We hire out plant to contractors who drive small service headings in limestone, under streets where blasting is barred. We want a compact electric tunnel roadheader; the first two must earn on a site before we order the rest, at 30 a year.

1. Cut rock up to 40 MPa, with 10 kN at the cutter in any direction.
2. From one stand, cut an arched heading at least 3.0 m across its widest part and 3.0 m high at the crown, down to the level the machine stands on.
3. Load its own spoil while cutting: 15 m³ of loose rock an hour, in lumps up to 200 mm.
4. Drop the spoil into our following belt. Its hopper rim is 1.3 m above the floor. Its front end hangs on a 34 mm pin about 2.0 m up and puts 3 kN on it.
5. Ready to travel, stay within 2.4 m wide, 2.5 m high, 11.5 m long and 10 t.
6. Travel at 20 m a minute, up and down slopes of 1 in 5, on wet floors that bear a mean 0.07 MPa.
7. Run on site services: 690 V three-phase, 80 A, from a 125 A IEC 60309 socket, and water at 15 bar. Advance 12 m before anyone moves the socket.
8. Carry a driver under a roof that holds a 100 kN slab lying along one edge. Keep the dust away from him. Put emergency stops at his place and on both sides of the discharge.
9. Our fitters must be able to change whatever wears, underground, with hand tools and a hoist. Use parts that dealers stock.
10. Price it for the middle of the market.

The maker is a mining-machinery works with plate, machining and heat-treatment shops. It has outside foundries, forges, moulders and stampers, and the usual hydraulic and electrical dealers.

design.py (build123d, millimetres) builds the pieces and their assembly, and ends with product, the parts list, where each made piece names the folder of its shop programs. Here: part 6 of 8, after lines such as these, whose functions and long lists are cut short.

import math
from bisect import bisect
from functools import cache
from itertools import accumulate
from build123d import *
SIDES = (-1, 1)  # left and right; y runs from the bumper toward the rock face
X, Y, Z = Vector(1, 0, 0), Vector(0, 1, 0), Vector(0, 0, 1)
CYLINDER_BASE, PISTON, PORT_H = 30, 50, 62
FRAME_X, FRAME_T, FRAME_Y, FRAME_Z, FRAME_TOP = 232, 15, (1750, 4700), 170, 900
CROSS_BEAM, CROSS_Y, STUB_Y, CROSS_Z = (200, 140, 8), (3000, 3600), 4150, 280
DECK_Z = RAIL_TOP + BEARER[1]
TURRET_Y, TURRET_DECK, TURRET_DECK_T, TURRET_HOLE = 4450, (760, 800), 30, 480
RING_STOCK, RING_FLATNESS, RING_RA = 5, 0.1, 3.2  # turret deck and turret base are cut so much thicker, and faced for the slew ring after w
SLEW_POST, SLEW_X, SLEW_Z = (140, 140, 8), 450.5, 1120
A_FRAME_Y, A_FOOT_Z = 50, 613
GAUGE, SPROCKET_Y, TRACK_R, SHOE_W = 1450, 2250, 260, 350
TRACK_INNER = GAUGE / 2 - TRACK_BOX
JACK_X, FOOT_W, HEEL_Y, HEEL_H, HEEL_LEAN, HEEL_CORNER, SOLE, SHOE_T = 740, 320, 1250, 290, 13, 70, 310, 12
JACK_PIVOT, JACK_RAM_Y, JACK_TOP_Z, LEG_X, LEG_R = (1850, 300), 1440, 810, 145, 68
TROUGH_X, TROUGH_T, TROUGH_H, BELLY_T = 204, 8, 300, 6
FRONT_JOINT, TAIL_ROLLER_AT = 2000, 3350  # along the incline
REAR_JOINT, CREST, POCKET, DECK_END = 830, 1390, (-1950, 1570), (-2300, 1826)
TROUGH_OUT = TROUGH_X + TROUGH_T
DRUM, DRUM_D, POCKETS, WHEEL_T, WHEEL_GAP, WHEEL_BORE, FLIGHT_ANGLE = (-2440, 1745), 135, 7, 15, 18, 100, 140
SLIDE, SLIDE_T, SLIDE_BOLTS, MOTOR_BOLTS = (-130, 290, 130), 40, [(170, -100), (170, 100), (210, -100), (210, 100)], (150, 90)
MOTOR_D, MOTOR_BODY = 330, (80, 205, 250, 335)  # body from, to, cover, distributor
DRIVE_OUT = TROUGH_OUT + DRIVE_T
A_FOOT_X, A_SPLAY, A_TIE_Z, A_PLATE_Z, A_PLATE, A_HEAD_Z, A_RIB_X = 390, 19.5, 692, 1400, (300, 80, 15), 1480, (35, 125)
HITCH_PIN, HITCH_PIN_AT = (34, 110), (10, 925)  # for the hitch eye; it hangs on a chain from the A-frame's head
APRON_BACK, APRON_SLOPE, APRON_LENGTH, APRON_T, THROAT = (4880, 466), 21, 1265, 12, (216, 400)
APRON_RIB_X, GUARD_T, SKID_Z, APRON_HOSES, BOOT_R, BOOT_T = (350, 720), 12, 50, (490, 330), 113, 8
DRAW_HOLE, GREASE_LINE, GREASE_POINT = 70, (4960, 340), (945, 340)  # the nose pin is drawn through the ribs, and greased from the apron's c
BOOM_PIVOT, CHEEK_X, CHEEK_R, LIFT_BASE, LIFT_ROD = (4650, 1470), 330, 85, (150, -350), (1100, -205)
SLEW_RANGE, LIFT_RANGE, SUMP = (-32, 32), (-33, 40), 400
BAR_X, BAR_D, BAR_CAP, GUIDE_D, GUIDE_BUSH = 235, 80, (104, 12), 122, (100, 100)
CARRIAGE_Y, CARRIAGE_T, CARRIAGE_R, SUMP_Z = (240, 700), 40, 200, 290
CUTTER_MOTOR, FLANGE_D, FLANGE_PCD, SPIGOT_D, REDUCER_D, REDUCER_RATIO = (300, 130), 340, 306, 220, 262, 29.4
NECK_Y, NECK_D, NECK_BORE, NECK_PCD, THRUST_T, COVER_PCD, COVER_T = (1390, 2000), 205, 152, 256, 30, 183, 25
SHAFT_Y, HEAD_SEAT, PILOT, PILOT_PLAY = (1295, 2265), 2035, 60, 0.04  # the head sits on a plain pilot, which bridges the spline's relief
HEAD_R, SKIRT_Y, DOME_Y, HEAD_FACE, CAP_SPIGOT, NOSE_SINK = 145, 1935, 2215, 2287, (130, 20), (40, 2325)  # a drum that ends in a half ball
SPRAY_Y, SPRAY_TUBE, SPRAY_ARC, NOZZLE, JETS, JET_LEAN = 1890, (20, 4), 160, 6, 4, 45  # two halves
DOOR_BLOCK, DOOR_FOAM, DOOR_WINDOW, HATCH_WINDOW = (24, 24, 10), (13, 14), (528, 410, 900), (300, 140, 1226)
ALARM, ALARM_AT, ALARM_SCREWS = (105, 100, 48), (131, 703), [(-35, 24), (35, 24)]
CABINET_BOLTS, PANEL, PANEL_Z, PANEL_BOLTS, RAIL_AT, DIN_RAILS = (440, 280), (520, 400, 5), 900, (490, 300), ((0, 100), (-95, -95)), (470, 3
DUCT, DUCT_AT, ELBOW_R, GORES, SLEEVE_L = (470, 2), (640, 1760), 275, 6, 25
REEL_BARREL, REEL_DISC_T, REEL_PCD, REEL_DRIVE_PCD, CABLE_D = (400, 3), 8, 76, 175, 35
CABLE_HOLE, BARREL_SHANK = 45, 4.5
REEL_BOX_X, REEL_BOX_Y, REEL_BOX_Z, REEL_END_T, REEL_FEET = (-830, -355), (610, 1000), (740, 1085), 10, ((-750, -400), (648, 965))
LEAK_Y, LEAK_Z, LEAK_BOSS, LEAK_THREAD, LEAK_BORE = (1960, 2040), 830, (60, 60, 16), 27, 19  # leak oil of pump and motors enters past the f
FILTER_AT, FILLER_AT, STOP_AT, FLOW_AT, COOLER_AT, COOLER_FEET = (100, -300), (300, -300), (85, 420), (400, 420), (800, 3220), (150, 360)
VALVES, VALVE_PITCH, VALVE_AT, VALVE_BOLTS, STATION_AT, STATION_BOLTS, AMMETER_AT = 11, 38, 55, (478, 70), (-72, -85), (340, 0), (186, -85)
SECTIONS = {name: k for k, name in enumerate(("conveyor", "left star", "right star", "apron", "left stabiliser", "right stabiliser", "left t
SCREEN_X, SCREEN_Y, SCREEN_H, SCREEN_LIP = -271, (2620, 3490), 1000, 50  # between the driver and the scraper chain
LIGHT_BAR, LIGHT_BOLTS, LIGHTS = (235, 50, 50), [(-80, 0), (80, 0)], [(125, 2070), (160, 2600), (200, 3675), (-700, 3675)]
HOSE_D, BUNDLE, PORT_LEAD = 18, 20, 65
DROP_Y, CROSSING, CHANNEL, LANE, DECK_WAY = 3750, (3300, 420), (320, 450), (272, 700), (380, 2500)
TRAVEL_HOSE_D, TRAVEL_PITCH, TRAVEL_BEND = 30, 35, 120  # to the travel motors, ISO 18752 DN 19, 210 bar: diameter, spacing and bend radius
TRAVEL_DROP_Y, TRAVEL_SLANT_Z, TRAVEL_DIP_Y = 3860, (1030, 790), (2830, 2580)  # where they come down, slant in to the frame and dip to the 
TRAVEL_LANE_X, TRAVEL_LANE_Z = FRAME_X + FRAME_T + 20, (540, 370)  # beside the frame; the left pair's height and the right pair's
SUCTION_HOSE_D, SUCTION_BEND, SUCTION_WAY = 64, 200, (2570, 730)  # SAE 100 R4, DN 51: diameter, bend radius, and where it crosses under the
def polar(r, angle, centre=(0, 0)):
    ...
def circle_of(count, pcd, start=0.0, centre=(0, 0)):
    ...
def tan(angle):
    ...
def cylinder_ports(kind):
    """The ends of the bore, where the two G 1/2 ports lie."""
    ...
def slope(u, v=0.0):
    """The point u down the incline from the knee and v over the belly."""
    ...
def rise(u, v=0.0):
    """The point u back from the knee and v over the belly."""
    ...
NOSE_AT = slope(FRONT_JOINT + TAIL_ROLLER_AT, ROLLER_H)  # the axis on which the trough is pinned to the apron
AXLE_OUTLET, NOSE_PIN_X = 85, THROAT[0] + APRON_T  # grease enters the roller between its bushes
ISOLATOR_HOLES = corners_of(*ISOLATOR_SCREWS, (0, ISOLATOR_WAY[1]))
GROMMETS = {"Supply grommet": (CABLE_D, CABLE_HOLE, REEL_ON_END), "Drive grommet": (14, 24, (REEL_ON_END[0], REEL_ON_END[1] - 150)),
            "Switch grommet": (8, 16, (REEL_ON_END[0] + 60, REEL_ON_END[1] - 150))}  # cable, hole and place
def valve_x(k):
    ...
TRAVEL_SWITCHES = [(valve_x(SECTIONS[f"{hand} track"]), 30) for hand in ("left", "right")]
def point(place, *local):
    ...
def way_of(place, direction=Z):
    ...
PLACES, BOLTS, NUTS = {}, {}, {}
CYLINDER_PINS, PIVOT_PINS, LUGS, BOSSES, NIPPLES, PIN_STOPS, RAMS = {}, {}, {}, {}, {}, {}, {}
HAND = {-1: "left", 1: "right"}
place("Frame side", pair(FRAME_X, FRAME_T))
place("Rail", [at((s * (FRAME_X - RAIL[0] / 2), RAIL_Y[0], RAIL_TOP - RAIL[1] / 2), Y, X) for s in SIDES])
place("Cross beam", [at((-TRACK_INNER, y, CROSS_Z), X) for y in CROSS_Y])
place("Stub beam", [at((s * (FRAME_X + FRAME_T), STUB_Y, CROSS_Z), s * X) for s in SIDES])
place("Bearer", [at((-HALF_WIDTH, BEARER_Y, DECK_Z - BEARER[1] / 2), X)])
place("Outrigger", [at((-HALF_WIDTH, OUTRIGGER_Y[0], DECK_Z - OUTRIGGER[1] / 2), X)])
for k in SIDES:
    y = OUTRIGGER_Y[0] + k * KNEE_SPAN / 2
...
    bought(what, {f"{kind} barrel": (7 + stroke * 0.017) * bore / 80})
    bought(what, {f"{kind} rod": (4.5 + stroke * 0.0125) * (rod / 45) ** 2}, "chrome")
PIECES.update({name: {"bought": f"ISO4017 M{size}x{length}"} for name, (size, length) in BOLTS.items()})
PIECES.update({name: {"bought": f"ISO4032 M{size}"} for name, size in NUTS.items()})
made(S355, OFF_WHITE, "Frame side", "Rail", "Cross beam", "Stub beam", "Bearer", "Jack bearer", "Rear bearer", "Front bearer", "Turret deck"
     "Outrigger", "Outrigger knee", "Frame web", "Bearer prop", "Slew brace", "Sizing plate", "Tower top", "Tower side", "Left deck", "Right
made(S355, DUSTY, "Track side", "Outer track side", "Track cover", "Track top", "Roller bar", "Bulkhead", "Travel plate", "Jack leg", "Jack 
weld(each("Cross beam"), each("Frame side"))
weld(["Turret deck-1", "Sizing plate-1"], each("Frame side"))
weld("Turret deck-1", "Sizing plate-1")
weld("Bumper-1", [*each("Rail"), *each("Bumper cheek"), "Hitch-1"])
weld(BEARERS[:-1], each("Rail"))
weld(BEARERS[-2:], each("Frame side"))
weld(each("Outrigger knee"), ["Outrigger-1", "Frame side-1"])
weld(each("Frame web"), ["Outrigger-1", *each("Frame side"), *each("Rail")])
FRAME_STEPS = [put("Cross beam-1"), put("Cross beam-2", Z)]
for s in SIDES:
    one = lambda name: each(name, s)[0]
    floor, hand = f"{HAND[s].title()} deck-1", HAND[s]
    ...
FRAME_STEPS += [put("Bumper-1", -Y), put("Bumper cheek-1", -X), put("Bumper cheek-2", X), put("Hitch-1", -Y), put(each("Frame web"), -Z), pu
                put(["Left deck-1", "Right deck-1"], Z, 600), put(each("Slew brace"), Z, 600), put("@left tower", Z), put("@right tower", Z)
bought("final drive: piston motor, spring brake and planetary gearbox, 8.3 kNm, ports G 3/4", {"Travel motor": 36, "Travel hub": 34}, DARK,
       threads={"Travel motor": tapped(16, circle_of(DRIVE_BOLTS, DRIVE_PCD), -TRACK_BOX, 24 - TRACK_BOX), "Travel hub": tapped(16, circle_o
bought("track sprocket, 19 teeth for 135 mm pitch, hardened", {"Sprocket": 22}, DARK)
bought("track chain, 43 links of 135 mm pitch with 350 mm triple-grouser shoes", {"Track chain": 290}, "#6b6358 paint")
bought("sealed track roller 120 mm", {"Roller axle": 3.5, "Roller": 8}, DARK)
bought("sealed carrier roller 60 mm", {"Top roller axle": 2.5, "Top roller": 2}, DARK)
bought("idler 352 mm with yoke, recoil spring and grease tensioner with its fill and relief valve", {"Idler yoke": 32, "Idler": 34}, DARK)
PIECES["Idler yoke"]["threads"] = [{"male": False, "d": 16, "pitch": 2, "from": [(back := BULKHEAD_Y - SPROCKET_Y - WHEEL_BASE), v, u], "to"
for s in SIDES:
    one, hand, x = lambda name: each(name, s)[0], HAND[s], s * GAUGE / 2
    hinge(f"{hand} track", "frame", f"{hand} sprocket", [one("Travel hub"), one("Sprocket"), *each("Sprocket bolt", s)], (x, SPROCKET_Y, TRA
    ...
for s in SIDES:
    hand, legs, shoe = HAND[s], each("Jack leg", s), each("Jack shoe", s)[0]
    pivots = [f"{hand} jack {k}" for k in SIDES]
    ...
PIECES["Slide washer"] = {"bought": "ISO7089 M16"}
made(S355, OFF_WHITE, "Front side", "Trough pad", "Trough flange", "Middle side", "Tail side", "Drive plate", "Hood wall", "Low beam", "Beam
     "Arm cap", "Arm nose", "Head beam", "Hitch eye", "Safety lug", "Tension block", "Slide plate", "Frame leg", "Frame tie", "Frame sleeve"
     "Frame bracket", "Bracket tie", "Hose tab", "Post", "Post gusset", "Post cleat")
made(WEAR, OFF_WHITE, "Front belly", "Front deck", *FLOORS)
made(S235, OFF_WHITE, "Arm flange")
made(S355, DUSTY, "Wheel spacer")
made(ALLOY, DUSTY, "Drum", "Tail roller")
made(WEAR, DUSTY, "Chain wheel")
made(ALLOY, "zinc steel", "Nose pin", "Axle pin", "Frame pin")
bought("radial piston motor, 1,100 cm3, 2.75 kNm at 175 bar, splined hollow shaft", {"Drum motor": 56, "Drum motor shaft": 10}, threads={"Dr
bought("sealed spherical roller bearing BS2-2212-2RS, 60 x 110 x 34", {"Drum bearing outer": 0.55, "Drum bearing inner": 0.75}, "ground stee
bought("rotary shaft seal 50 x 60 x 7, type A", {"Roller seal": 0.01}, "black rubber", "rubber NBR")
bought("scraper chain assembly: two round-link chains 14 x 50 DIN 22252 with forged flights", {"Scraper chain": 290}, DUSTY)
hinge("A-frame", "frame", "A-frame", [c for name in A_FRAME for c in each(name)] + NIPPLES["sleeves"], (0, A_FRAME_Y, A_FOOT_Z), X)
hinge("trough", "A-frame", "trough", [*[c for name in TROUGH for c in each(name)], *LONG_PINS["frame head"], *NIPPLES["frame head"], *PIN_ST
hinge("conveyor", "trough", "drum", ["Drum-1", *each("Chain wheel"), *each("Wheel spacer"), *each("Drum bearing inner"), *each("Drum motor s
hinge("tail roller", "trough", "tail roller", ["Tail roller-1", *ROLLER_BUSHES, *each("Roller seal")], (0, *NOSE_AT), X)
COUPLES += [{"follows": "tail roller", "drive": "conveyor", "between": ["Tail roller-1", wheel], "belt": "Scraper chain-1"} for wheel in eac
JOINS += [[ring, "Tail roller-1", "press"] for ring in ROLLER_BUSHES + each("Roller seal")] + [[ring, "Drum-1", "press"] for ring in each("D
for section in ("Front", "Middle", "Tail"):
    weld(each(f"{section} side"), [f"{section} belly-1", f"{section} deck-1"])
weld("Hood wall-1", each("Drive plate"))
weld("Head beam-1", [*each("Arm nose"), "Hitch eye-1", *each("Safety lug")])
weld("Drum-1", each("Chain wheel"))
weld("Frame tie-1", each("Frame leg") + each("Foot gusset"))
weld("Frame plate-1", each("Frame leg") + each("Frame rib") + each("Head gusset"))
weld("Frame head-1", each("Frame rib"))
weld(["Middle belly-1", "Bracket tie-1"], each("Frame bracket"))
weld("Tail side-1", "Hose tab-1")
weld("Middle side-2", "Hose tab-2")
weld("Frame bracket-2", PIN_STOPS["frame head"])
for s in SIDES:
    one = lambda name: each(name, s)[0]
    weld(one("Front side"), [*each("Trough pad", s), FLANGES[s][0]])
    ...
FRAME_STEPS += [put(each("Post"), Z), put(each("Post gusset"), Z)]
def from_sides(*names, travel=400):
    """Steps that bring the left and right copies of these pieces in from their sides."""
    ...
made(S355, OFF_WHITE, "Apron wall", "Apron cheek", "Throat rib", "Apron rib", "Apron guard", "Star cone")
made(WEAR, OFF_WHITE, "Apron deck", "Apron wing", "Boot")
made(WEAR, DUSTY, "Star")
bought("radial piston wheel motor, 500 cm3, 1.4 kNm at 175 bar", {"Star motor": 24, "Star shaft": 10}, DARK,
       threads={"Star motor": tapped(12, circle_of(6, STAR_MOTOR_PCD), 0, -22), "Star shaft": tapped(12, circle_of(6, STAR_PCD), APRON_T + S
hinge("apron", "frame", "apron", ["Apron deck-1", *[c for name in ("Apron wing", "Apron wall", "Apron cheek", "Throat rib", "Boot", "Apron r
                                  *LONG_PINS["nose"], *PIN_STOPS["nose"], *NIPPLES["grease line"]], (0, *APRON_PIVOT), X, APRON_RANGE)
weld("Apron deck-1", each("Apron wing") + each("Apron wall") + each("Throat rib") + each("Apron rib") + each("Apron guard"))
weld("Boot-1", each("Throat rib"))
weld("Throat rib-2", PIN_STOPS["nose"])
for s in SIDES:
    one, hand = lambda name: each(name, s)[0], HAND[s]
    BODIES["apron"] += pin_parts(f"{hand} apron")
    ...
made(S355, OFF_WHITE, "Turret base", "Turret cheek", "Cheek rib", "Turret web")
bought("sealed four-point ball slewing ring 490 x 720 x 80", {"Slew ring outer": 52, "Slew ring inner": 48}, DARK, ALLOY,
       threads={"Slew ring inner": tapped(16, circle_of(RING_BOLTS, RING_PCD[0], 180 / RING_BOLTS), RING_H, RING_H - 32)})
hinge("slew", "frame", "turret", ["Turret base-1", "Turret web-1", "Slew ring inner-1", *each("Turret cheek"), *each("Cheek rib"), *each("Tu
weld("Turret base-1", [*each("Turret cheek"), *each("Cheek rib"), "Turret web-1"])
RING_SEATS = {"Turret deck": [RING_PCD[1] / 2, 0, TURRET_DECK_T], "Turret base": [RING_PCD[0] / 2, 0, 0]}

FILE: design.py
TOLERANCES = {name: {"datums": [seat], "features": [{"at": seat, "place": RING_FLATNESS / 2, "ra": RING_RA}]} for name, seat in RING_SEATS.items()}

# Boom
made(S355, OFF_WHITE, "Cradle side", "Cradle flange", "Cradle pan", "Cradle back", "Cradle front", "Boom hood", "Rod guard", "Bar cap", "Carriage back", "Carriage front", "Carriage web", "Guide tube", "Neck", "Thrust plate", "Seal cover")
made(ALLOY, "chrome", "Guide bar")
made(S235, OFF_WHITE, "Rub bar")
made("stainless steel 304", "stainless steel", "Cover shim", "Spray ring")
made(BRONZE, "bronze", "Guide bush")
made(ALLOY, "ground steel", "Cutter shaft")
made(S355, DUSTY, "Cutter head", "Nose cap")
bought("spray nozzle M6, 2 mm, hollow cone, 3.6 l/min at 15 bar", {"Spray nozzle": 0.005}, "stainless steel", "stainless steel 303", {"Spray nozzle": [{"male": True, "d": NOZZLE, "pitch": 1, "from": [0, 0, 0], "to": [0, 0, -5]}]})
bought("socket cap screw ISO 4762 M24 x 100, 10.9", {"Nose bolt": 0.47}, "blackened steel", threads={"Nose bolt": [{"male": True, "d": 24, "pitch": 3, "from": [0, 0, -40], "to": [0, 0, -100]}]})
bought("multi-disc slip clutch, set to 380 Nm", {"Slip clutch": 16}, "blackened steel")
bought("water-cooled cutter motor 30 kW, 690 V, 32 A, 1,470 rpm, with thermistors", {"Cutter motor": 150, "Cutter rotor": 62}, threads={"Cutter motor": tapped(16, circle_of(8, FLANGE_PCD, 22.5), CARRIAGE_Y[1], CARRIAGE_Y[1] - 28)})
bought("two-stage planetary reducer 29.4:1, 12 kNm, with input bell", {"Reducer": 116, "Reducer sun": 4, "Reducer carrier": 32}, threads={"Reducer": tapped(16, circle_of(8, NECK_PCD, 22.5), NECK_Y[0], NECK_Y[0] - 28)})
bought("taper roller bearing 32021, 105 x 160 x 35", {"Taper outer": 0.8, "Taper inner": 1.6}, "ground steel", "bearing steel 100Cr6")
bought("lapped ring of a metal face seal 109 x 141 x 31", {"Shaft seal": 0.3}, "grey steel", "cast iron")
bought("toric O-ring 122.3 x 9.5 of a metal face seal 109 x 141 x 31", {"Seal toric": 0.035}, "black rubber", "rubber NBR")
bought("metal-cased rod wiper 80 x 90 x 7", {"Bar wiper": 0.03}, "black rubber", "rubber NBR")
bought("weld-on pick block for 25 mm round shanks", {"Pick block": 1}, DUSTY)
bought("round-shank pick with carbide tip and retaining sleeve, 25 mm", {"Pick": 0.65}, "grey steel")
hinge("lift", "turret", "cradle", [c for name in ("Cradle side", "Cradle flange", "Cradle pan", "Cradle back", "Rub bar", "Cradle front", "Boom hood", "Hood bolt", "Guide bar", "Bar cap", "Bar cap bolt") for c in each(name)], (0, *BOOM_PIVOT), X, LIFT_RANGE)
drive("lift", RAMS["left lift"]["copies"], 48000, 84000, 5)  # 180 bar; both cylinders drive, and are rated as one
BODIES["carriage"] = [c for name in ("Carriage front", "Carriage back", "Carriage web", "Guide tube", "Guide bush", "Cutter motor", "Reducer", "Reducer bolt", "Neck", "Thrust plate", "Neck bolt", "Taper outer", "Spray ring", "Spray nozzle",
                                     "Seal cover", "Cover shim", "Cover bolt", "Bar wiper", "Rod guard") for c in each(name)] + ["Shaft seal-1", "Seal toric-1"] + NIPPLES["carriage"] + NIPPLES["neck"]
JOINTS.append({"name": "sump", "type": "slide", "on": "cradle", "moves": "carriage", "at": list(on_boom(BAR_X, CARRIAGE_Y[1])), "axis": list(Y), "range": [0, SUMP]})
ram_joints("sump", "cradle", "carriage")
drive("sump", RAMS["sump"]["copies"], 27000, 40000, 50)  # 85 bar: the thrust that the tracks hold
hinge("cutter", "carriage", "cutter", [c for name in ("Cutter shaft", "Cutter head", "Nose cap", "Nose bolt", "Pick block", "Pick", "Taper inner", "Reducer carrier") for c in each(name)] + ["Shaft seal-2", "Seal toric-2"],
      on_boom(0, HEAD_SEAT), Y)
hinge("cutter rotor", "carriage", "cutter rotor", ["Cutter rotor-1", "Slip clutch-1", "Reducer sun-1"], on_boom(0, CARRIAGE_Y[1]), Y)
COUPLES.append({"follows": "cutter rotor", "drive": "cutter", "ratio": REDUCER_RATIO, "between": ["Reducer sun-1", "Reducer carrier-1"], "unit": True})
drive("cutter", ["Cutter motor-1", "Cutter rotor-1"], 5400, 10500, 300, brake=False)  # the peak is where the clutch slips
weld([*each("Cradle side"), "Cradle pan-1"], ["Cradle back-1", "Cradle front-1"])
weld("Cradle pan-1", each("Cradle side"))
weld(each("Guide tube"), ["Carriage back-1", "Carriage front-1"])
weld(each("Carriage web"), ["Carriage back-1", "Carriage front-1", *each("Guide tube")])
weld("Cradle back-1", ["Rub bar-1", *LUGS["sump base"]])
weld("Thrust plate-1", ["Neck-1", "Rod guard-1", *LUGS["sump rod"]])
weld("Neck-1", each("Spray ring"))
weld("Cutter head-1", "Nose cap-1")
for holder, seat in zip(each("Pick block"), SEATS):
    weld(holder, "Nose cap-1" if seat.position.Y > on_boom(0, HEAD_FACE).Y else "Cutter head-1")
JOINS += [[pick, holder, "press"] for pick, holder in zip(each("Pick"), each("Pick block"))]  # a pick is free to turn in its spring sleeve, which grips the block
JOINS += [[wiper, bush, "press"] for wiper, bush in zip(each("Bar wiper"), each("Guide bush"))]
JOINS += [[toric, other, "press"] for toric, ring, seat in zip(each("Seal toric"), each("Shaft seal"), ("Seal cover-1", "Cutter head-1")) for other in (ring, seat)]
JOINS += [*[[ring, "Cutter shaft-1", "press"] for ring in each("Taper inner")], *[[ring, "Neck-1", "press"] for ring in each("Taper outer")]]
for s in SIDES:
    one, hand, (inner, outer) = lambda name: each(name, s)[0], HAND[s], each("Turret cheek", s)
    BODIES["turret"] += pin_parts(f"{hand} boom")
    BODIES["cradle"] += BOSSES[f"{hand} boom"]
    ram_joints(f"{hand} slew", "frame", "turret")
    ram_joints(f"{hand} lift", "turret", "cradle")
    boss_in(f"{hand} boom", one("Cradle side"))
    weld("Turret web-1", inner)
    weld([inner, outer], each("Cheek rib", s))
    weld(outer, LUGS[f"{hand} slew rod"] + PIN_STOPS[f"{hand} boom"])
    weld(one("Cradle flange"), [one("Cradle side"), *LUGS[f"{hand} lift rod"]])
    JOINS += [[bush, one("Guide tube"), "press"] for bush in each("Guide bush", s)]

# The reducer's bolts come down beside it, between it and the guide bars
REDUCER_STEPS = [put_by(bolt, Y * 95, X * (math.copysign(160, where.position.X) - where.position.X), Z * 700) for bolt, where in zip(each("Reducer bolt"), PLACES["Reducer bolt"])][::-1]
BLOCK_STEPS = [put(holder, way_of(seat), 120) for holder, seat in zip(each("Pick block"), SEATS)]
BOOM_STEPS = [
    put(["Slew ring outer-1", "Slew ring inner-1"], Z), put(each("Ring bolt"), Z, 100),
    group("turret", put("Turret base-1"), put("Turret web-1", Z), put(each("Turret cheek")[0::2], Z), put(each("Turret cheek")[1::2], Z), put(each("Cheek rib"), Z), *[put(LUGS[f"{HAND[s]} slew rod"] + PIN_STOPS[f"{HAND[s]} boom"], s * X) for s in SIDES]),
    put("@turret", Z), put(each("Turret bolt"), Z, 600), *[step for s in SIDES for step in ram_steps(f"{HAND[s]} slew", s * X, 700)],
    group("carriage", put("Carriage front-1"), put(each("Guide tube"), -Y), put("Carriage back-1", -Y), put("Carriage web-1", -Z), put("Carriage web-2", Z),
          put(each("Guide bush")[0::2], -Y, 120), put(each("Guide bush")[1::2], Y, 120),
          put(each("Bar wiper")[0::2], -Y, 20), put(each("Bar wiper")[1::2], Y, 20)),
    group("standing seal", put("Shaft seal-1"), put("Seal toric-1", -Y, 20)), group("turning seal", put("Shaft seal-2"), put("Seal toric-2", Y, 20)),
    group("head", put("Cutter head-1"), put("Nose cap-1", Y, 50), *BLOCK_STEPS, put("@turning seal", -Y, 150)),
    group("cover", put("Seal cover-1"), put("@standing seal", Y, 50)),
    group("neck", put("Neck-1"), put("Thrust plate-1", -Y), put(LUGS["sump rod"], -Y), put("Rod guard-1", Z), put(each("Spray ring"), Y), *[put(nozzle, way_of(where), 12) for nozzle, where in zip(each("Spray nozzle"), PLACES["Spray nozzle"])],
          put("Cutter shaft-1", Y, 800), put(["Taper outer-1", "Taper inner-1"], -Y, 200), put(["Taper outer-2", "Taper inner-2"], Y),
          put("Cover shim-1", Y), put("@cover", Y), put(each("Cover bolt"), Y, 60), put(NIPPLES["neck"], Z, 10)),
    group("boom", put("Cradle back-1"), put("Rub bar-1", -Y), put(LUGS["sump base"], Y), *from_sides("Cradle side"), put("Cradle front-1", Y), put("Cradle pan-1", -Z), put(each("Cradle flange"), -Z), put(LUGS["left lift rod"] + LUGS["right lift rod"], -Z),
          *[put(BOSSES[f"{HAND[s]} boom"][part], s * X, 60) for part in (0, 1) for s in SIDES], put_by("@carriage", Y * 250, Z * 600), put(each("Guide bar"), Y, 1000),
          *[put(nipple, s * X, 60) for nipple, s in zip(NIPPLES["carriage"], SIDES)],
          put(each("Bar cap")[0::2], -Y), put(each("Bar cap bolt")[0::2], -Y), put(each("Bar cap")[1::2], Y), put(each("Bar cap bolt")[1::2], Y),
          put(["Cutter motor-1", "Cutter rotor-1"], -Y, 950), put("Slip clutch-1", Y, 600), put(["Reducer-1", "Reducer sun-1", "Reducer carrier-1"], Y, 600), *REDUCER_STEPS,
          put(RAMS["sump"]["copies"], Y, 1100), *pin_steps("sump base"), put("@neck", Y, 700), put_by(each("Neck bolt", -1), Y * 80, Z * 500), put_by(each("Neck bolt", 1), Y * 80, Z * -500), *pin_steps("sump rod"),
          put("@head", Y), put("Nose bolt-1", Y, 200), *[put(pick, way_of(where), 70) for pick, where in zip(each("Pick"), PLACES["Pick"])],
          put("Boom hood-1", Z), *from_sides("Hood bolt", travel=30)),
    *[step for hand in HAND.values() for step in (put(RAMS[f"{hand} lift"]["copies"], Y), *pin_steps(f"{hand} lift base"))],
    put("@boom", Z, 900), *[step for hand in HAND.values() for step in (*pin_steps(f"{hand} boom"), *pin_steps(f"{hand} lift rod"))]]

# Pads
made(S355, OFF_WHITE, "Mount pad", "Motor pad", "Foot", "Stand post", "Stand beam", "Duct post", "Box leg", "Canopy pad", "Canopy foot", "Canopy post", "Canopy beam", "Canopy rail", "Roof",
     "Cable jib", "Console pillar", "Console arm")
for name, (pads, _, _) in MOUNTS.items():
    for pad in pads:
        kind, number = pad.split("-")
        left = PLACES[kind][int(number) - 1].position.X < 0
        weld(pad, "Cabinet body-1" if name == "panel" else "Left deck-1" if left else "Right deck-1")
FRAME_STEPS.append(put([pad for name, (pads, _, _) in MOUNTS.items() if name != "panel" for pad in pads], Z, 1500))


def footed(name, posts):
    """Welds posts to their feet, and gives the step that adds the feet."""
    JOINS.extend([post, shoe, "weld"] for post, shoe in zip(posts, MOUNTS[name][2]))
    return put(MOUNTS[name][2], -Z, 50)


def bolted_down(name, *then):
    return put_by(MOUNTS[name][1], Z * 40, *then) if then else put(MOUNTS[name][1], Z, 40)


def bolted_from_sides(name, up, aside):
    """The left bolts come from the left, the right ones from the right."""
    copies = MOUNTS[name][1]
    return [put_by(half, Z * up, X * s * aside, Z * 2000) for s, half in zip(SIDES, (copies[:len(copies) // 2], copies[len(copies) // 2:]))]


# Cabinet
made(S235, OFF_WHITE, "Cabinet body", "Cabinet roof", "Cabinet left", "Cabinet right", "Door rim", "Door block", "Stud block", "Cabinet door", "Cabinet hatch")
made(S235, "zinc steel", "Switch panel")
made("FR4", "green plastic", "Relay board")
bought("knob screw M8 with 55 mm cup", {"Hatch knob": 0.15}, threads={"Hatch knob": [{"male": True, "d": 8, "pitch": 1.25, "from": [0, 0, 0], "to": [0, 0, -14]}]})
bought("reversing alarm 24 V 0.5 A, IP67", {"Reversing alarm": 0.6}, material="aluminium A380", threads={"Reversing alarm": tapped(6, ALARM_SCREWS, 0, 12)})
for name, (w, h, _) in (("Door seal", DOOR_WINDOW), ("Hatch seal", HATCH_WINDOW)):
    bought(f"self-adhesive EPDM foam seal {DOOR_FOAM[0]} x {DOOR_FOAM[1]}, for an opening {w} x {h}", {name: (w + h) / 20000}, "black rubber", "foam")
    JOINS.append([f"{name}-1", "Door rim-1", "glue"])
bought("switch-disconnector 3-pole 690 V 100 A, handle lockable when off, in a steel case IP66 with gasket", {"Isolator": 4.5}, "light grey paint", threads={"Isolator": tapped(6, ISOLATOR_HOLES, 0, 12)})
bought("crimp ring terminal 35 mm2 for M8", {"Earth lug": 0.015}, "zinc steel", "copper")
bought("serrated lock washer DIN 6798 A for M8", {"Earth washer": 0.001}, "zinc steel")
PIECES["Rail washer"] = {"bought": "ISO7089 M5"}
bought("junction box 24 V, IP66, with four cable glands and terminals", {"Junction box": 0.3}, "light grey plastic", "PC")
bought("water inlet DN 20, 25 bar: claw coupling, strainer and ball valve on a bracket", {"Water valve": 1.4}, "brass", "brass")
bought("cable transit frame with gasket and nine sealing and clamping inserts", {"Cable transit": 1.2}, DARK, "PA6")
for name, length in zip(("Power rail", "Control rail"), DIN_RAILS):
    bought(f"top-hat rail EN 60715 35 x 7.5, {length} long", {name: length / 3000}, "zinc steel")
bought("nylon spacer 4.3 x 8 x 10", {"Board spacer": 0.0004}, "white plastic", "PA6")
for what, name, kg in (("circuit breaker 3-pole 690 V 80 A with earth-leakage trip, on rail adapter", "Main breaker", 2.2),
                       ("contactor 690 V 37 kW AC-3 with overload relay and two auxiliary contacts, coil 24 V 0.3 A with suppressor", "Main contactor", 1.3),
                       ("motor load relay 690 V 10 to 100 A, supply 24 V, set to trip at 55 A after 0.5 s, start delay 1 s, with 4 to 20 mA output", "Load relay", 0.4),
                       ("motor starter 690 V 1 to 4 A with overload and short-circuit trip and an auxiliary contact, coil 24 V 0.2 A with suppressor", "Motor starter", 0.7),
                       ("rail power supply 690 V to 24 V 10 A, fused", "Power supply", 1), ("two-channel safety relay 24 V, 3 x 6 A, with monitored manual reset", "Safety relay", 0.2),
                       ("on-delay timer 24 V, set to 8 s, with one instantaneous and two delayed contacts", "Start timer", 0.12), ("PTC thermistor relay 24 V with manual reset", "Thermistor relay", 0.12),
                       ("rail terminal row, 20 ways with earth terminals", "Terminal row", 0.4), ("screw end clamp for top-hat rail, 9.5 wide", "End clamp", 0.01)):
    bought(what, {name: kg}, "light grey plastic", "PA6 V0")
weld(["Cabinet left-1", "Cabinet right-1"], ["Cabinet body-1", "Cabinet roof-1", "Door rim-1"])
weld("Cabinet body-1", ["Cabinet roof-1", "Door rim-1", "Stud block-3"])
weld("Door rim-1", ["Cabinet roof-1", *each("Door block"), *each("Stud block")[:2]])
JOINS += [[device, rail, "clamp" if device in each("End clamp") else "snap"] for rail, _, devices in ROWS for device in devices]
EQUIPMENT_STEPS = [
    group("panel", put("Switch panel-1"), *[step for rail, fixings, devices in ROWS for step in (put(rail, -Y), *[put(copies, -Y, 150) for copies in fixings], put(devices[1:-1:2], -Y, 150), put(devices[2:-1:2], -Y, 150),
                                                                                       put(devices[0], -X, 80), put(devices[-1], X, 80))],
          put(each("Board spacer"), -Y, 50), put("Relay board-1", -Y, 150), put(each("Board screw"), -Y, 150)),
    group("cabinet", put("Cabinet body-1"), put(MOUNTS["panel"][0], -Y, 600), put("Cabinet left-1", -X), put("Cabinet right-1", X), put("Cabinet roof-1", Z), put("Stud block-3", -Y, 300), put("Door rim-1", -Y),
          put(each("Door block") + each("Stud block")[:2], -Y, 50), put(["Door seal-1", "Hatch seal-1"], -Y, 50), *[put_by(copy, Z * 40, Y * -400) for copy in ("Earth lug-1", "Earth washer-1", "Earth screw-1")],
          put(["Junction box-1", "Water valve-1"], -X, 50), put(each("Side screw"), -X, 15),
          put("Isolator-1", Y), put_by(each("Isolator screw"), Y * -200, Z * -300, Y * -500), put("@panel", -Y, 700), put(MOUNTS["panel"][1], -Y, 600), put("Cable transit-1", -X), put(each("Transit screw"), -X, 30)),
    put("@cabinet", Z, 800), bolted_down("cabinet", Z * 10, Y * -600),
    group("door", put("Cabinet door-1"), put("Reversing alarm-1", -Y), put(each("Alarm screw"), Y, 30)), put("@door", -Y, 150), put("Cabinet hatch-1", -Y, 150), put(each("Door screw") + each("Hatch knob"), -Y, 40)]

# Cable reel and fairlead
made(S235, OFF_WHITE, "Reel box floor", "Reel box roof", "Reel plate", "Reel box frame", "Reel box cover", "Box strip", "Reel disc", "Reel barrel", "Reel ring", "Reel hoop", "Reel spoke")
made(S355, OFF_WHITE, "Guide plate", "Guide horn", "Guide end", "Guide cheek", "Guide arm", "Guide arm end", "Guide gusset", "Lashing eye", "Arm lug", "Guide roller")
made(ALLOY, "zinc steel", "Guide pin")
bought("reel drive: hollow-shaft torque gear motor 690 V 0.75 kW 1.2 A, 250 Nm at 20 rpm, with brake, end-of-cable switch and five slip rings 100 A", {"Reel drive": 22, "Reel shaft": 12}, DARK, threads={"Reel shaft": tapped(10, circle_of(6, REEL_PCD), -REEL_END_T - 2, 8 - REEL_END_T)})
for name, (cable, hole, _) in GROMMETS.items():
    bought(f"push-in cable grommet for a {cable} mm cable in a {hole} mm hole", {name: hole / 2500}, "black rubber", "rubber EPDM")
    JOINS.append([f"{name}-1", "Reel box cover-1", "press"])
bought(f"push-in cable grommet for a {CABLE_D} mm cable in a {CABLE_HOLE} mm hole, long shank", {"Barrel grommet": 0.02}, "black rubber", "rubber EPDM")
JOINS.append(["Barrel grommet-1", "Reel barrel-1", "press"])
bought("mains plug IEC 60309 690 V 125 A 3P + E, IP67", {"Mains plug": 1.4}, "black plastic", "PA6")
bought("reeling cable 0.6/1 kV, 3 x 50 + 3 x 25/3 mm2, 20 m on the reel", {"Cable coil": 52}, "#d9c9a0 plastic", "rubber CR")  # its last layer stays on, and relieves the end that enters the barrel
bought("signal horn 24 V 1 A", {"Horn": 0.7}, DARK, threads={"Horn": tapped(6, [(-25, 0), (25, 0)], 0, 10)})
hinge("reel", "frame", "reel", [c for name in ("Reel shaft", "Reel disc", "Reel bolt", "Reel barrel", "Barrel grommet", "Reel ring", "Reel hoop", "Reel spoke", "Cable coil") for c in each(name)], REEL_DRIVE.position, X)
drive("reel", ["Reel drive-1", "Reel shaft-1"], 250, 320, 120)  # it winds in as fast as the machine travels
for k, (roller, where) in enumerate(zip(each("Guide roller"), PLACES["Guide roller"]), 1):
    hinge(f"guide roller {k}", "frame", f"guide roller {k}", roller, where.position, way_of(where))
weld(["Reel box floor-1", "Reel box roof-1"], ["Reel plate-1", "Reel box frame-1"])
weld("Reel box floor-1", ["Reel box roof-1", *each("Box leg"), *BOX_STUDS])
weld("Box strip-1", each("Box leg")[0::2])
weld("Reel barrel-1", ["Reel disc-1", *each("Reel spoke")])
for s in SIDES:
    weld(each("Reel spoke", s), each("Reel ring", s) + each("Reel hoop", s))
weld(each("Guide plate"), each("Guide end") + each("Guide cheek"))
weld("Guide plate-1", each("Guide horn", -1))  # the lower pair, and then the upper
weld("Guide plate-2", each("Guide horn", 1))
weld("Guide arm-1", [*each("Guide arm end"), "Guide end-2", "Guide gusset-1", "Lashing eye-1", "Arm lug-1"])
weld("Guide arm end-2", "Rear bearer-1")
FRAME_STEPS += [group("fairlead", put("Guide plate-1"), put(each("Guide end"), Z), put("Guide plate-2", Z), put(each("Guide cheek"), Y), put("Guide arm-1", X), put("Guide arm end-1", -Y),
                      put("Guide arm end-2", Y), put(["Guide gusset-1", "Lashing eye-1"], -Z), put("Arm lug-1", Z), put(each("Guide horn"), -Y)), put("@fairlead", -Y)]
EQUIPMENT_STEPS += [
    put(each("Guide roller")[:-1], -Y), put(each("Guide pin")[:-1], Z, 200), *[put(rings, -Z, 15) for rings in zip(*GUIDE_CLIPS[:-1])],
    put(each("Guide roller")[-1], Z, 150), put(each("Guide pin")[-1], -X, 200), *[put_by(ring, X * 14, Z * 100) for ring in GUIDE_CLIPS[-1]],
    group("reel box", put("Reel box floor-1"), put(each("Box leg"), -Z), footed("reel box", each("Box leg")), put("Box strip-1", -Y), put(BOX_STUDS, Z), put(each("Bonding screw"), -Y, 20),
          put("Reel box roof-1", Z), put("Reel plate-1", -X), put("Reel box frame-1", X),
          put("Horn-1", Z), put_by(each("Horn screw"), Z * -100, X * 400), put_by(["Reel drive-1", "Reel shaft-1"], X * 20, Z * -50, X * 520), put_by(each("Reel drive bolt"), X * 410, Z * -40, X * 200),
          put("Reel box cover-1", X), put(each("Reel cover screw"), X, 30), put([f"{name}-1" for name in GROMMETS], X, 20)),
    put("@reel box", Z, 500), bolted_down("reel box"),
    *[group(f"{HAND[s]} wheel", put(each("Reel ring", s)), *[put(spoke, -way_of(where), 60) for spoke, where in zip(each("Reel spoke", s), PLACES["Reel spoke"])], put(each("Reel hoop", s), s * X)) for s in SIDES],
    group("reel", put("Reel barrel-1"), *[put(f"@{HAND[s]} wheel", s * X) for s in SIDES], put("Reel disc-1", X), put_by("Barrel grommet-1", Y * -30, X * -300), put("Cable coil-1", in_place="wound")),
    put("@reel", -X), put(each("Reel bolt"), -X, 300), put("Mains plug-1", -Y, 100)]

# Dust scrubbers
made(S235, OFF_WHITE, "Scrubber floor", "Scrubber roof", "Scrubber back", "Scrubber front", "Elbow gore", "Elbow sleeve", "Elbow rim", "Hose stub",
     "Scrubber rim", "Scrubber door", "Basket seat", "Basket lip", "Suction back", "Suction front", "Suction floor", "Suction roof", "Suction duct", "Fan collar", "Duct saddle")
made("rubber NBR", "black rubber", "Scrubber gasket")
bought("self-adhesive EPDM sealing strip for a 450 mm duct", {"Collar seal": 0.15}, "black rubber", "rubber EPDM")
bought("fan motor 690 V 2.2 kW 2.6 A, 2,870 rpm, with 450 mm axial impeller, case, guard and spray nozzle", {"Fan case": 32, "Fan wheel": 9})
bought("knitted-mesh demister basket 380 x 480", {"Demister": 7}, "stainless steel", "stainless steel 304")
bought("corrugated EPDM duct hose 85 mm, with push-on cuffs", {"Balance hose": 1.2}, "grey plastic", "rubber EPDM")
weld("Elbow sleeve-1", each("Elbow gore", -1)[-1])
weld("Elbow rim-1", each("Elbow gore", 1)[-1])
weld("Stand beam-1", CLEATS[0])
weld("Scrubber back-1", CLEATS[1])
JOINS += [["Balance hose-1", stub, "press"] for stub in each("Hose stub")] + [[ring, fan, "glue"] for ring, fan in zip(each("Collar seal"), each("Fan case"))]
weld(["Suction back-1", "Suction front-1"], ["Suction floor-1", "Suction roof-1"])
weld("Suction floor-1", ["Suction roof-1", *each("Duct post")[:2]])
weld("Suction back-1", each("Fan collar"))
weld("Suction duct-1", ["Suction front-1", "Duct saddle-1"])
weld("Duct saddle-1", "Duct post-3")
for s in SIDES:
    one, hand, gores, posts = lambda name: each(name, s)[0], HAND[s], each("Elbow gore", s), STAND_POSTS[s]
    hinge(f"{hand} fan", "frame", f"{hand} fan", one("Fan wheel"), FANS[s].position, Y)
    drive(f"{hand} fan", [one("Fan case"), one("Fan wheel")], 7.3, 18, 17200, brake=False)
    weld([one("Scrubber floor"), one("Scrubber roof")], [one("Scrubber back"), one("Scrubber front")])
    weld(one("Scrubber floor"), [one("Scrubber roof"), one("Hose stub"), *each("Stand beam", s)])
    weld(one("Scrubber roof"), one("Scrubber rim"))
    weld(one("Basket seat"), [one("Scrubber back"), one("Basket lip")])
    for a, b in zip([one("Scrubber back"), *gores], gores):
        weld(a, b)
    for k, post in enumerate(posts):
        weld(post, each("Stand beam", s)[k // 2])
    EQUIPMENT_STEPS.append(group(f"{hand} scrubber back", put(one("Scrubber back")), put(one("Basket seat"), Y, 50), put(one("Basket lip"), Y, 50)))
    EQUIPMENT_STEPS.append(group(
        f"{hand} scrubber", put(one("Scrubber floor")), put(one("Scrubber roof"), Z), put(f"@{hand} scrubber back", -Y), put(one("Scrubber front"), Y), put(one("Scrubber rim"), s * X), put(one("Hose stub"), -s * X),
        put(each("Stand beam", s), -Z), put(posts, -Z), footed(f"{hand} scrubber", posts), *[put(CLEATS[0], -Y), put(CLEATS[1], -Y), put(CLEATS[2], Z, 40)] * (s < 0),
        *[put(copy, way_of(where), 100) for copy, where in zip(gores, PLACES["Elbow gore"][GORES * (s > 0):])], put("Elbow sleeve-1" if s < 0 else "Elbow rim-1", s * X),
        put([one("Fan case"), one("Fan wheel")], Y), put(each("Fan bolt", s), Y), put(one("Collar seal"), Y, 50)))
EQUIPMENT_STEPS += [put("@left scrubber", Z, 1500), bolted_down("left scrubber", Z * 300, Y * 1200, Z * 1500), put("Balance hose-1", X, 200), put_by("@right scrubber", X * 45, Z * 1500), bolted_down("right scrubber", Z * 300, Y * 1200, Z * 1500)]

# Power pack
made(S235, OFF_WHITE, "Tank floor", "Tank top", "Tank back", "Tank front", "Tank baffle", "Lid rim", "Tank lid", "Fitting pad", "Stop pad", "Drain boss", "Leak boss")
made("rubber NBR", "black rubber", "Lid gasket")
bought("angle shut-off valve DN 50 with gasket and 125 micron suction strainer", {"Suction valve": 4}, "zinc steel")
bought("water flow switch DN 20, 25 bar, 24 V, opens under 15 l/min", {"Flow switch": 0.8}, "brass", "brass")
bought("screw plug DIN 910 M16 x 1.5 with copper ring", {"Drain plug": 0.04}, "zinc steel", threads={"Drain plug": [{"male": True, "d": 16, "pitch": 1.5, "from": [0, 0, 0], "to": [0, 0, -12]}]})
bought("straight stud coupling ISO 8434-1 22 L, M27 x 2, with soft seal and nut", {"Leak union": 0.16}, "zinc steel",
       threads={"Leak union": [{"male": True, "d": LEAK_THREAD, "pitch": 2, "from": [0, 0, 0], "to": [0, 0, -16]}]})
bought("motor IEC 200L B35, 30 kW, 690 V, 32 A, 1,470 rpm", {"Pump motor": 165, "Pump rotor": 65})
bought("axial piston pump 100 cm3, load-sensing, power-limited, 180 bar, with bell housing and coupling", {"Pump": 44, "Pump shaft": 16}, DARK)
bought("tank-top return filter with gasket, 10 micron, 200 l/min", {"Return filter": 2.5}, DARK, "aluminium A380")
bought("filler breather with gasket, level and temperature switch 24 V", {"Tank filler": 0.9}, "zinc steel")
bought("emergency stop station 68 x 68, 40 mm head, 2 NC, on its mounting strap", {"Stop box": 0.25}, "yellow plastic", "PC")
bought("shell-and-tube oil cooler 15 kW", {"Oil cooler": 24}, DARK)
hinge("pump", "frame", "pump rotor", ["Pump rotor-1", "Pump shaft-1"], PUMP.position, Y)
drive("pump", ["Pump motor-1", "Pump rotor-1"], 195, 480, 8820, brake=False)
weld(["Tank floor-1", "Tank top-1"], ["Tank back-1", "Tank front-1"])
weld("Tank floor-1", ["Tank top-1", "Tank baffle-1", *MOUNTS["tank"][2]])
weld("Tank front-1", ["Fitting pad-3", "Drain boss-1"])
TOP_PADS = [*each("Fitting pad")[:2], *each("Stop pad")[:2], "Lid rim-1"]
weld("Tank top-1", TOP_PADS + each("Leak boss"))
EQUIPMENT_STEPS += [
    group("pump set", put(["Pump motor-1", "Pump rotor-1"]), put(["Pump-1", "Pump shaft-1"], Y), put(each("Pump bolt"), Y), put_by(each("Pump nut")[:2], Y * -25, Z * 300), put(each("Pump nut")[2:], -Y, 25)),
    put_by("@pump set", Z * 20, X * -700), *[put_by(MOUNTS["pump"][1][1 + s:3 + s], Z * 45, X * s * 80, Z * 520, X * -900) for s in SIDES],
    group("tank", put("Tank floor-1"), put("Tank baffle-1", Z), put("Tank top-1", Z), put("Tank back-1", -Y), put("Tank front-1", Y), put(["Fitting pad-3", "Drain boss-1"], Y), put(MOUNTS["tank"][2], -Z),
          put(TOP_PADS, Z), put(each("Leak boss"), -X, 50), put(each("Leak union"), -X, 30), put("Drain plug-1", Y, 20),
          *[put(f"{name}-1", way_of(where)) for name, where in FITTINGS.items()], put(each("Fitting screw")[:-2], Z, 120), put(each("Fitting screw")[-2:], Y, 120),
          put("Lid gasket-1", Z, 50), put("Tank lid-1", Z, 50), put(each("Lid bolt"), Z, 30)),
    put("@tank", X, 700), put_by(MOUNTS["tank"][1][0::2], Z * 40, X * 700), put(MOUNTS["tank"][1][1::2], Z, 1500), put("Oil cooler-1", Z), *bolted_from_sides("cooler", 30, 60),
    group("duct", put("Suction floor-1"), put("Suction roof-1", Z), put("Suction back-1", -Y), put("Suction front-1", Y), put(each("Fan collar"), -Y), put("Suction duct-1", Y), put("Duct saddle-1", -Z),
          put(each("Duct post"), -Z), footed("duct", each("Duct post"))),
    put_by("@duct", Y * 45, Z * 1500), *bolted_from_sides("duct", 700, 700)]

# Driver's stand and lamps
made(S235, OFF_WHITE, "Console", "Chain screen")
bought("suspension seat", {"Seat": 22}, "black plastic", "PP")
bought("lever valve bank, eleven load-sensing sections to 80 l/min, each with its compensator, flow stop and pressure limiter, with relief valve and 24 V 1.2 A dump valve, track ports G 3/4", {"Valve bank": 46}, DARK, "cast iron",
       threads={"Valve bank": [{**hole, "pitch": 1} for hole in tapped(10, TRAVEL_SWITCHES, 120, 108)]})
bought("pressure switch M10 x 1, 300 bar, 24 V 2 A, closes at 20 bar", {"Travel switch": 0.08}, "zinc steel", threads={"Travel switch": [{"male": True, "d": 10, "pitch": 1, "from": [0, 0, 0], "to": [0, 0, -9]}]})
bought("ammeter 72 mm, 4 to 20 mA for 0 to 100 A, in a case IP65 on its mounting strap", {"Ammeter": 0.35}, "light grey plastic", "PC")
bought("7 inch monitor 24 V 7 W, IP67, with the rear-view camera's radio receiver and a bracket", {"Monitor": 1.1}, "black plastic", "PC", threads={"Monitor": tapped(6, LIGHT_BOLTS, 0, -14)})
bought("twin cable cleat for 30 and 18 mm, with rubber liners, on its mounting strap", {"Cable cleat": 0.25}, "black plastic", "PA6")
bought("control station 24 V: three pairs of start and stop buttons, reset and horn buttons, a lamp switch and an emergency stop, 2 NC", {"Control station": 0.9}, "yellow plastic", "PC")
bought("LED light bar 24 V 12 W", {"Light bar": 0.7}, "white plastic", "PC", threads={"Light bar": tapped(6, LIGHT_BOLTS, 0, -16)})
bought("LED work lamp 24 V 12 W", {"Work lamp": 0.6}, "white plastic", "PC")
bought("rear-view camera 24 V 3 W, with radio link", {"Camera": 0.4}, material="aluminium A380")
weld("Console arm-1", ["Console-1", "Console pillar-1"])
weld("Cable jib-1", ["Canopy beam-2", "Roof-1", CLEAT_PADS[1]])
weld("Canopy post-4", CLEAT_PADS[0])
weld("Chain screen-1", "Left deck-1")
FRAME_STEPS.append(put("Chain screen-1", Z, 800))
weld(["Roof-1", *each("Canopy rail")], each("Canopy beam"))
weld("Roof-1", each("Canopy rail"))
for k, post in enumerate(each("Canopy post")):
    weld(post, each("Canopy beam")[k % 2])
EQUIPMENT_STEPS += [
    put("Seat-1", Z, 900), bolted_down("seat"),
    group("console", put("Console-1"), put("Console arm-1", -Z), put("Console pillar-1", -Z), footed("console", ["Console pillar-1"]), put(["Valve bank-1", "Control station-1", "Ammeter-1"], Z),
          put(each("Valve bolt") + each("Station screw") + each("Travel switch"), Z, 300)),
    group("canopy", put("Roof-1"), put(each("Canopy beam"), -Z), put(each("Canopy rail"), -Z), put(each("Canopy post"), -Z), footed("canopy", each("Canopy post")), put("Cable jib-1", Y),
          put(CLEAT_PADS[0], Y), put(CLEAT_PADS[1], -Z), put("Cable cleat-1", Y), put("Cable cleat-2", -Z), put(each("Cleat screw", -1), Y), put(each("Cleat screw", 1), -Z),
          put([*each("Light bar"), "Monitor-1"], -Z), put(each("Light screw"), Z, 30)),
    put("@console", Z, 1200), bolted_down("console"), put_by("@canopy", Z * 30, Y * -40, Z * 1700), *bolted_from_sides("canopy", 700, 900),
    *[put(box, s * X, 200) for box, s in zip(TAIL_STOP_BOXES, SIDES)], *from_sides("Stop screw", travel=100),
    put(["Work lamp-1", "Camera-1"], -Y, 200), put(each("Cap screw"), -Y, 200)]
# The demisters go in last, as they do after each washing
for s in SIDES:
    EQUIPMENT_STEPS += [put_by(each("Demister", s), X * s * 50, Y * 100, Z * (SCRUBBER_MID[2] - DUCT_AT[1]), X * s * 700), put_by(each("Demister bolt", s), Y * 100, X * s * 400)]
EQUIPMENT_STEPS += from_sides("Scrubber gasket", "Scrubber door", "Scrubber door bolt", travel=100)

# ---------------------------------------------------------------- hoses and cables

HOSE, DUSTY_HOSE, CREAM = "black rubber", "#cbc3b2 plastic", "#d9c9a0 plastic"


def lay(d, finish, *corners, ease=5):
    """A hose or cable through its corners, each eased over so many diameters; a name among them is the body that carries those after it.

    An axis among them is a place that it passes in that direction; from one axis to the next it hangs free."""
    body, stops = "frame", []
    for corner in corners:
        if isinstance(corner, str):
            body = corner
        else:
            stops.append((body, corner.position, corner.direction) if isinstance(corner, Axis) else (body, Vector(corner), None))
    through = []
    for k, (body, here, way) in enumerate(stops):
        legs = [(stops[k + s][1] - here, s) for s in SIDES if 0 <= k + s < len(stops)]
        eased = [(here + leg.normalized() * min(ease * d, 0.48 * leg.length) * (len(legs) - 1), leg.normalized() * s) for leg, s in legs]
        for where, heading in eased if way is None else [(here, way)]:
            through.append([body, [round(v, 1) for v in where], [round(v, 3) for v in heading]])
    CABLES.append({"d": d, "finish": finish, "through": through})


def bent(radius, *corners):
    """The same way with each corner bent to this radius."""
    points = [Vector(corner) for corner in corners]
    ways = [(b - a).normalized() for a, b in zip(points, points[1:])]
    axes = [Axis(points[0], ways[0])]
    for corner, before, after in zip(points[1:], ways, ways[1:]):
        reach = radius * tan(before.get_angle(after) / 2)
        arc = Edge.make_tangent_arc(corner - before * reach, before, corner + after * reach)
        axes += [Axis(arc @ u, arc % u) for u in (0, 0.5, 1)]
    return [*axes, Axis(points[-1], ways[-1])]


def valve_port(section, port):
    """Out of the valve bank and over the deck's front edge."""
    mouth = point(VALVE_BANK, valve_x(section), 68, 40 + 50 * port)
    return [mouth, (mouth.X, DROP_Y + BUNDLE * port, mouth.Z)]


def to_channel(section, port, side):
    """Down into the channel beside the frame; those for the right side pass under the trough."""
    x, y, lift = CHANNEL[0] + BUNDLE * (section % 3 - 1), DROP_Y + BUNDLE * port, BUNDLE * (section // 3 + port - 2)
    start = valve_port(section, port)
    down = [*start, (start[0].X, y, DECK_Z + lift), (-x, y, DECK_Z + lift - 40), (-x, y, CHANNEL[1] + lift)]
    under = CROSSING[0] + 0.8 * BUNDLE * (section - 2.5), CROSSING[1] + BUNDLE * port
    return down if side < 0 else [*down, (-x, *under), (x, *under)]


def to_travel_motor(side, port):
    """Down in front of the bundle and back along the frame: the left pair over the bundle, the right pair under it and across. Both dip under the pump cable."""
    mouth, step = valve_port(SECTIONS[f"{HAND[side]} track"], port)[0], TRAVEL_PITCH * port
    x, y, z = side * (TRAVEL_LANE_X + step), TRAVEL_DROP_Y + 2 * TRAVEL_PITCH * (side > 0) + step, TRAVEL_LANE_Z[side > 0]
    down = [mouth, (mouth.X, y, mouth.Z), (mouth.X, y, TRAVEL_SLANT_Z[0]), (-TRAVEL_LANE_X, y, TRAVEL_SLANT_Z[1])]
    if side < 0:
        back = [(-TRAVEL_LANE_X, y, z - step), (-TRAVEL_LANE_X, TRAVEL_DIP_Y[0] + step, z - step)]
    else:
        left, under = step - TRAVEL_LANE_X - TRAVEL_PITCH, CROSSING[0] - TRAVEL_PITCH / 2 + step
        back = [(left, y, z), (left, under, z), (x, under, z), (x, TRAVEL_DIP_Y[0], z)]
    motor = Vector(side * (TRACK_INNER - 160), SPROCKET_Y + BUNDLE * (2 * port - 1), TRACK_R)
    return [*down, *back, (x, TRAVEL_DIP_Y[1] + step, TRACK_R), (x, motor.Y, TRACK_R), motor]


def ram_port(name, port, out=0.0):
    return point(RAMS[name]["barrel"], cylinder_ports(RAMS[name]["kind"])[port], 0, PORT_H + out)


def into_ram(name, port):
    return [f"{name} barrel", ram_port(name, port, PORT_LEAD), ram_port(name, port)]


def up_through_deck(side, shift):
    x, y = DECK_WAY
    return [(side * CHANNEL[0], y + 200, CHANNEL[1] + shift), (side * x, y + shift, CHANNEL[1] + shift), (side * x, y + shift, LANE[1] + 60 + shift)]


def behind_suction(shift):
    """Up through the left deck, at the back of its window."""
    x, y = -CHANNEL[0] - 5, SUCTION_WAY[0] - 185 + shift
    return [up_through_deck(-1, shift)[0], (x, y, CHANNEL[1] + shift), (x, y, LANE[1] + 60 + shift)]


def along_trough(side, shift, lift=0):
    """Clipped along the trough's upper edge, back to the drive frame."""
    x = side * (TROUGH_OUT + 30 + shift)
    way = [(x, *slope(FRONT_JOINT + 350, TROUGH_H)), (x, *slope(FRONT_JOINT, TROUGH_H + 30)), (x, *slope(1000, 250)), (x, *slope(330, 150 + shift)), (x, *rise(560, 240 + shift)),
            (side * (DRIVE_OUT + 75), *rise(REAR_JOINT, 220 + shift)), (side * (DRIVE_OUT + 110), *rise(1100, 130 + shift)), (side * (DRIVE_OUT + 110), -1550, 1720 + shift)]
    return [Vector(p) + Z * lift for p in way]


def onto_turret(name, port, x, z):
    """From the valve bank to the turret, in a bow that lets it slew."""
    mouth = valve_port(SECTIONS[name], port)[0]
    return [mouth, Axis(mouth + Y * 60, Y), Axis((x / 4 - 140, DROP_Y + 190, 1040 + BUNDLE * port), (0.4, 1, 0)), "turret", Axis((x, TURRET_Y - 60, z), (0, 1, 0.1))]


for port in (0, 1):
    shift = BUNDLE * (2 * port - 1)
    for s in SIDES:
        hand, feed = HAND[s], lambda name: to_channel(SECTIONS[name], port, s)
        x, z = s * CHANNEL[0], CHANNEL[1] + shift
        lay(TRAVEL_HOSE_D, HOSE, *bent(TRAVEL_BEND, *to_travel_motor(s, port)))
        lay(HOSE_D, HOSE, *feed("apron"), (x, STUB_Y - 200, 600 + shift), *into_ram(f"{hand} apron ram", port))
        wall = s * APRON_HOSES[0] + shift / 2
        lay(HOSE_D, HOSE, *feed(f"{hand} star"), *[(x, DROP_Y, z)] * (s > 0), (wall, STUB_Y - 150, 420), (wall, FRAME_Y[1], APRON_HOSES[1]), "apron", (wall, APRON_BACK[0] + 90, APRON_HOSES[1]), point(STARS[s], shift, -260, -80), point(STARS[s], shift, -135, -80))
        tower = ram_port(f"{hand} jack", port, -8) - X * s * 16
        above = Vector(s * LANE[0], JACK_RAM_Y + 70, LANE[1] + 10 + 60 * port)
        down = [(s * (JACK_X - 45), above.Y, above.Z), (s * (JACK_X - 45), above.Y, tower.Z + 120)] * port
        lay(HOSE_D - 4, HOSE, *feed(f"{hand} stabiliser"), *up_through_deck(s, shift), (above.X, DECK_WAY[1] - 250, above.Z), above, *down, f"{hand} jack barrel", tower - X * s * 90, tower)
        motor = Vector(s * (DRIVE_OUT + SLIDE_T + 290), DRUM[0] + 95, DRUM[1] + shift)
        lay(HOSE_D + 4, DUSTY_HOSE, *feed("conveyor"), *(behind_suction(shift + 50) if s < 0 else up_through_deck(s, shift + 50)), "trough", *along_trough(s, 24 * port), (s * 500, -2100, 1660 + shift), motor + Vector(s * 50, 130, -20), motor, ease=9)
        swing = port if s < 0 else 1 - port  # the two slew cylinders are cross-connected
        start = [*valve_port(SECTIONS["slew"], port), (-360, DROP_Y + BUNDLE * port, SLEW_Z + 110), *[(-360, DROP_Y - 380, SLEW_Z + 90)] * (swing == 0)]
        if s > 0:
            start = [*feed("slew"), (x, DROP_Y + 110 + shift, z), (x - 30, DROP_Y + 110 + shift, SLEW_Z - 120 * swing), *[(240, DROP_Y, SLEW_Z), (240, DROP_Y - 380, SLEW_Z)] * (swing == 0)]
        lay(HOSE_D, HOSE, *start, *into_ram(f"{hand} slew", swing))
        under = ram_port(f"{hand} lift", port, PORT_LEAD)
        lay(HOSE_D, HOSE, *onto_turret("lift", port, s * 200 + shift / 2, 1200), (s * 200 + shift / 2, TURRET_Y + 90, 1200), (s * 200 + shift / 2, BOOM_PIVOT[0] + 200, 1075), f"{hand} lift barrel",
            under - X * s * 90 + Y * (45 - 330 * port), *into_ram(f"{hand} lift", port))
    x = shift / 2 - 160  # the sump's hoses pass through the axis of the lift, where their length does not change
    lay(HOSE_D, HOSE, *onto_turret("sump", port, x, 1250), Axis(on_boom(x, -60, -110), (0, 1, 1)), "cradle", Axis(on_boom(x, 10, 110), (0, 0.3, 1)), on_boom(x, 60, SUMP_Z - 20), on_boom(x, 300, SUMP_Z - 20),
        *into_ram("sump", port))

lay(8, DUSTY_HOSE, "A-frame", *[(HITCH_PIN_AT[0], A_FRAME_Y + s * 14, z) for s in SIDES for z in (A_PLATE_Z, HITCH_PIN_AT[1])[::-s]], ease=1)  # the hitch pin's chain, drawn as a cord
lay(HITCH_PIN[0], DUSTY_HOSE, "A-frame", *[(HITCH_PIN_AT[0], A_FRAME_Y, HITCH_PIN_AT[1] - drop) for drop in (0, HITCH_PIN[1])])  # the pin that dangles from it
lay(6, HOSE, "apron", point(GREASE_ELBOWS[0], 18, 0, 10), (NOSE_PIN_X + 18, NOSE_AT[0] - 120, NOSE_AT[1]), (NOSE_PIN_X + 50, *GREASE_LINE), (APRON_RIB_X[1] + 60, *GREASE_LINE), point(GREASE_ELBOWS[1], 80, 0, 10), point(GREASE_ELBOWS[1], 18, 0, 10))

# Suction, pressure, load-sensing and return lines
SUCTION_AT = point(FITTINGS["Suction valve"], 0, -60, 60)
PUMP_INLET = point(PUMP, -115, 0, 250)
lay(SUCTION_HOSE_D, HOSE, *bent(SUCTION_BEND, SUCTION_AT, SUCTION_AT - X * 150, (TROUGH_OUT + 60, *SUCTION_WAY), (SCREEN_X - SCREEN_LIP, *SUCTION_WAY), PUMP_INLET + X * 120, PUMP_INLET))
VALVE_END = point(VALVE_BANK, VALVES * VALVE_PITCH / 2 + 16, 0, 60)
for d, along in ((30, -20), (12, 20)):
    lay(d, HOSE, point(PUMP, 0, 135, 265 + along), point(PUMP, 0, 290 + along, 265 + along), (-440, 2650 + along, 1290 + along), (-345, 2900, VALVE_END.Z + along), (-345, VALVE_END.Y + along, VALVE_END.Z + along), VALVE_END + Vector(0, along, along))
lay(30, HOSE, VALVE_END + Vector(0, 25, -25), VALVE_END + Vector(130, 25, -25), (-300, DROP_Y + 70, 1290), (-570, DROP_Y + 70, 1260), (-570, DROP_Y + 70, DECK_Z), *to_channel(7, 1, 1)[3:],
    (CHANNEL[0], DROP_Y + 60, CHANNEL[1]), (CHANNEL[0], DROP_Y + 60, 720), (COOLER_AT[0], DROP_Y + 60, 800),
    point(COOLER, 0, 190, 400), point(COOLER, 0, 190, 205))
lay(30, HOSE, point(COOLER, 0, -190, 205), point(COOLER, 0, -190, 580), point(COOLER, -20, -590, 580), point(FITTINGS["Return filter"], 30, 480, 60), point(FITTINGS["Return filter"], 0, 220, 38), point(FITTINGS["Return filter"], 0, 75, 38))

# Leak oil: the pump's case has a line of its own to the tank; the six motors' lines join in the other
PUMP_LEAK, MOTOR_LEAK = ([point(port, 0, 0, out) for out in (150, 32)] for port in LEAKS)
lay(28, HOSE, point(PUMP, 0, 110, 188), point(PUMP, 0, 230, 188), (-350, 2440, 1090), (-330, LEAK_Y[0], LEAK_Z), *PUMP_LEAK)
LEAK_TEE = Vector(DECK_WAY[0] + 10, DECK_WAY[1] - 80, LEAK_Z - 60)
lay(28, HOSE, LEAK_TEE, (LEAK_TEE.X, LEAK_Y[1] + 180, LEAK_TEE.Z), (LEAK_TEE.X, LEAK_Y[1] + 20, LEAK_TEE.Z), *MOTOR_LEAK, ease=3)
for s in SIDES:
    x, z = s * (CHANNEL[0] + 35), CHANNEL[1] - 60
    home = [(x, DECK_WAY[1] + 20, z), *[(-x, DECK_WAY[1] + 20, z)] * (s < 0), (LEAK_TEE.X, DECK_WAY[1] - 20, LEAK_TEE.Z), LEAK_TEE]
    lay(12, HOSE, (s * (TRACK_INNER - 160), SPROCKET_Y, TRACK_R + 30), (s * (TRACK_INNER - 230), SPROCKET_Y, TRACK_R + 30), *home)
    wall = s * APRON_HOSES[0]
    lay(12, HOSE, "apron", point(STARS[s], 0, -135, -58), point(STARS[s], 0, -260, -58), (wall, APRON_BACK[0] + 90, APRON_HOSES[1] + 18), "frame", (wall, FRAME_Y[1], APRON_HOSES[1] + 18), (wall, STUB_Y - 150, 440),
        (x, DROP_Y, z), *home)
    cover = Vector(s * (DRIVE_OUT + SLIDE_T + MOTOR_BODY[2]), *polar(84, 125, DRUM))
    lay(12, DUSTY_HOSE, "trough", cover, cover + Vector(s * 45, -20, 10), cover + Vector(s * 120, -55, -135), cover + Vector(s * 40, 50, -265), (s * 470, -2100, 1620), *along_trough(s, 20, -20)[::-1], "frame",
        *[(-DECK_WAY[0], DECK_WAY[1], 900), (-DECK_WAY[0], DECK_WAY[1] + 20, z), *home[1:]] if s < 0 else [LEAK_TEE + Vector(0, 90, 60), LEAK_TEE], ease=9)
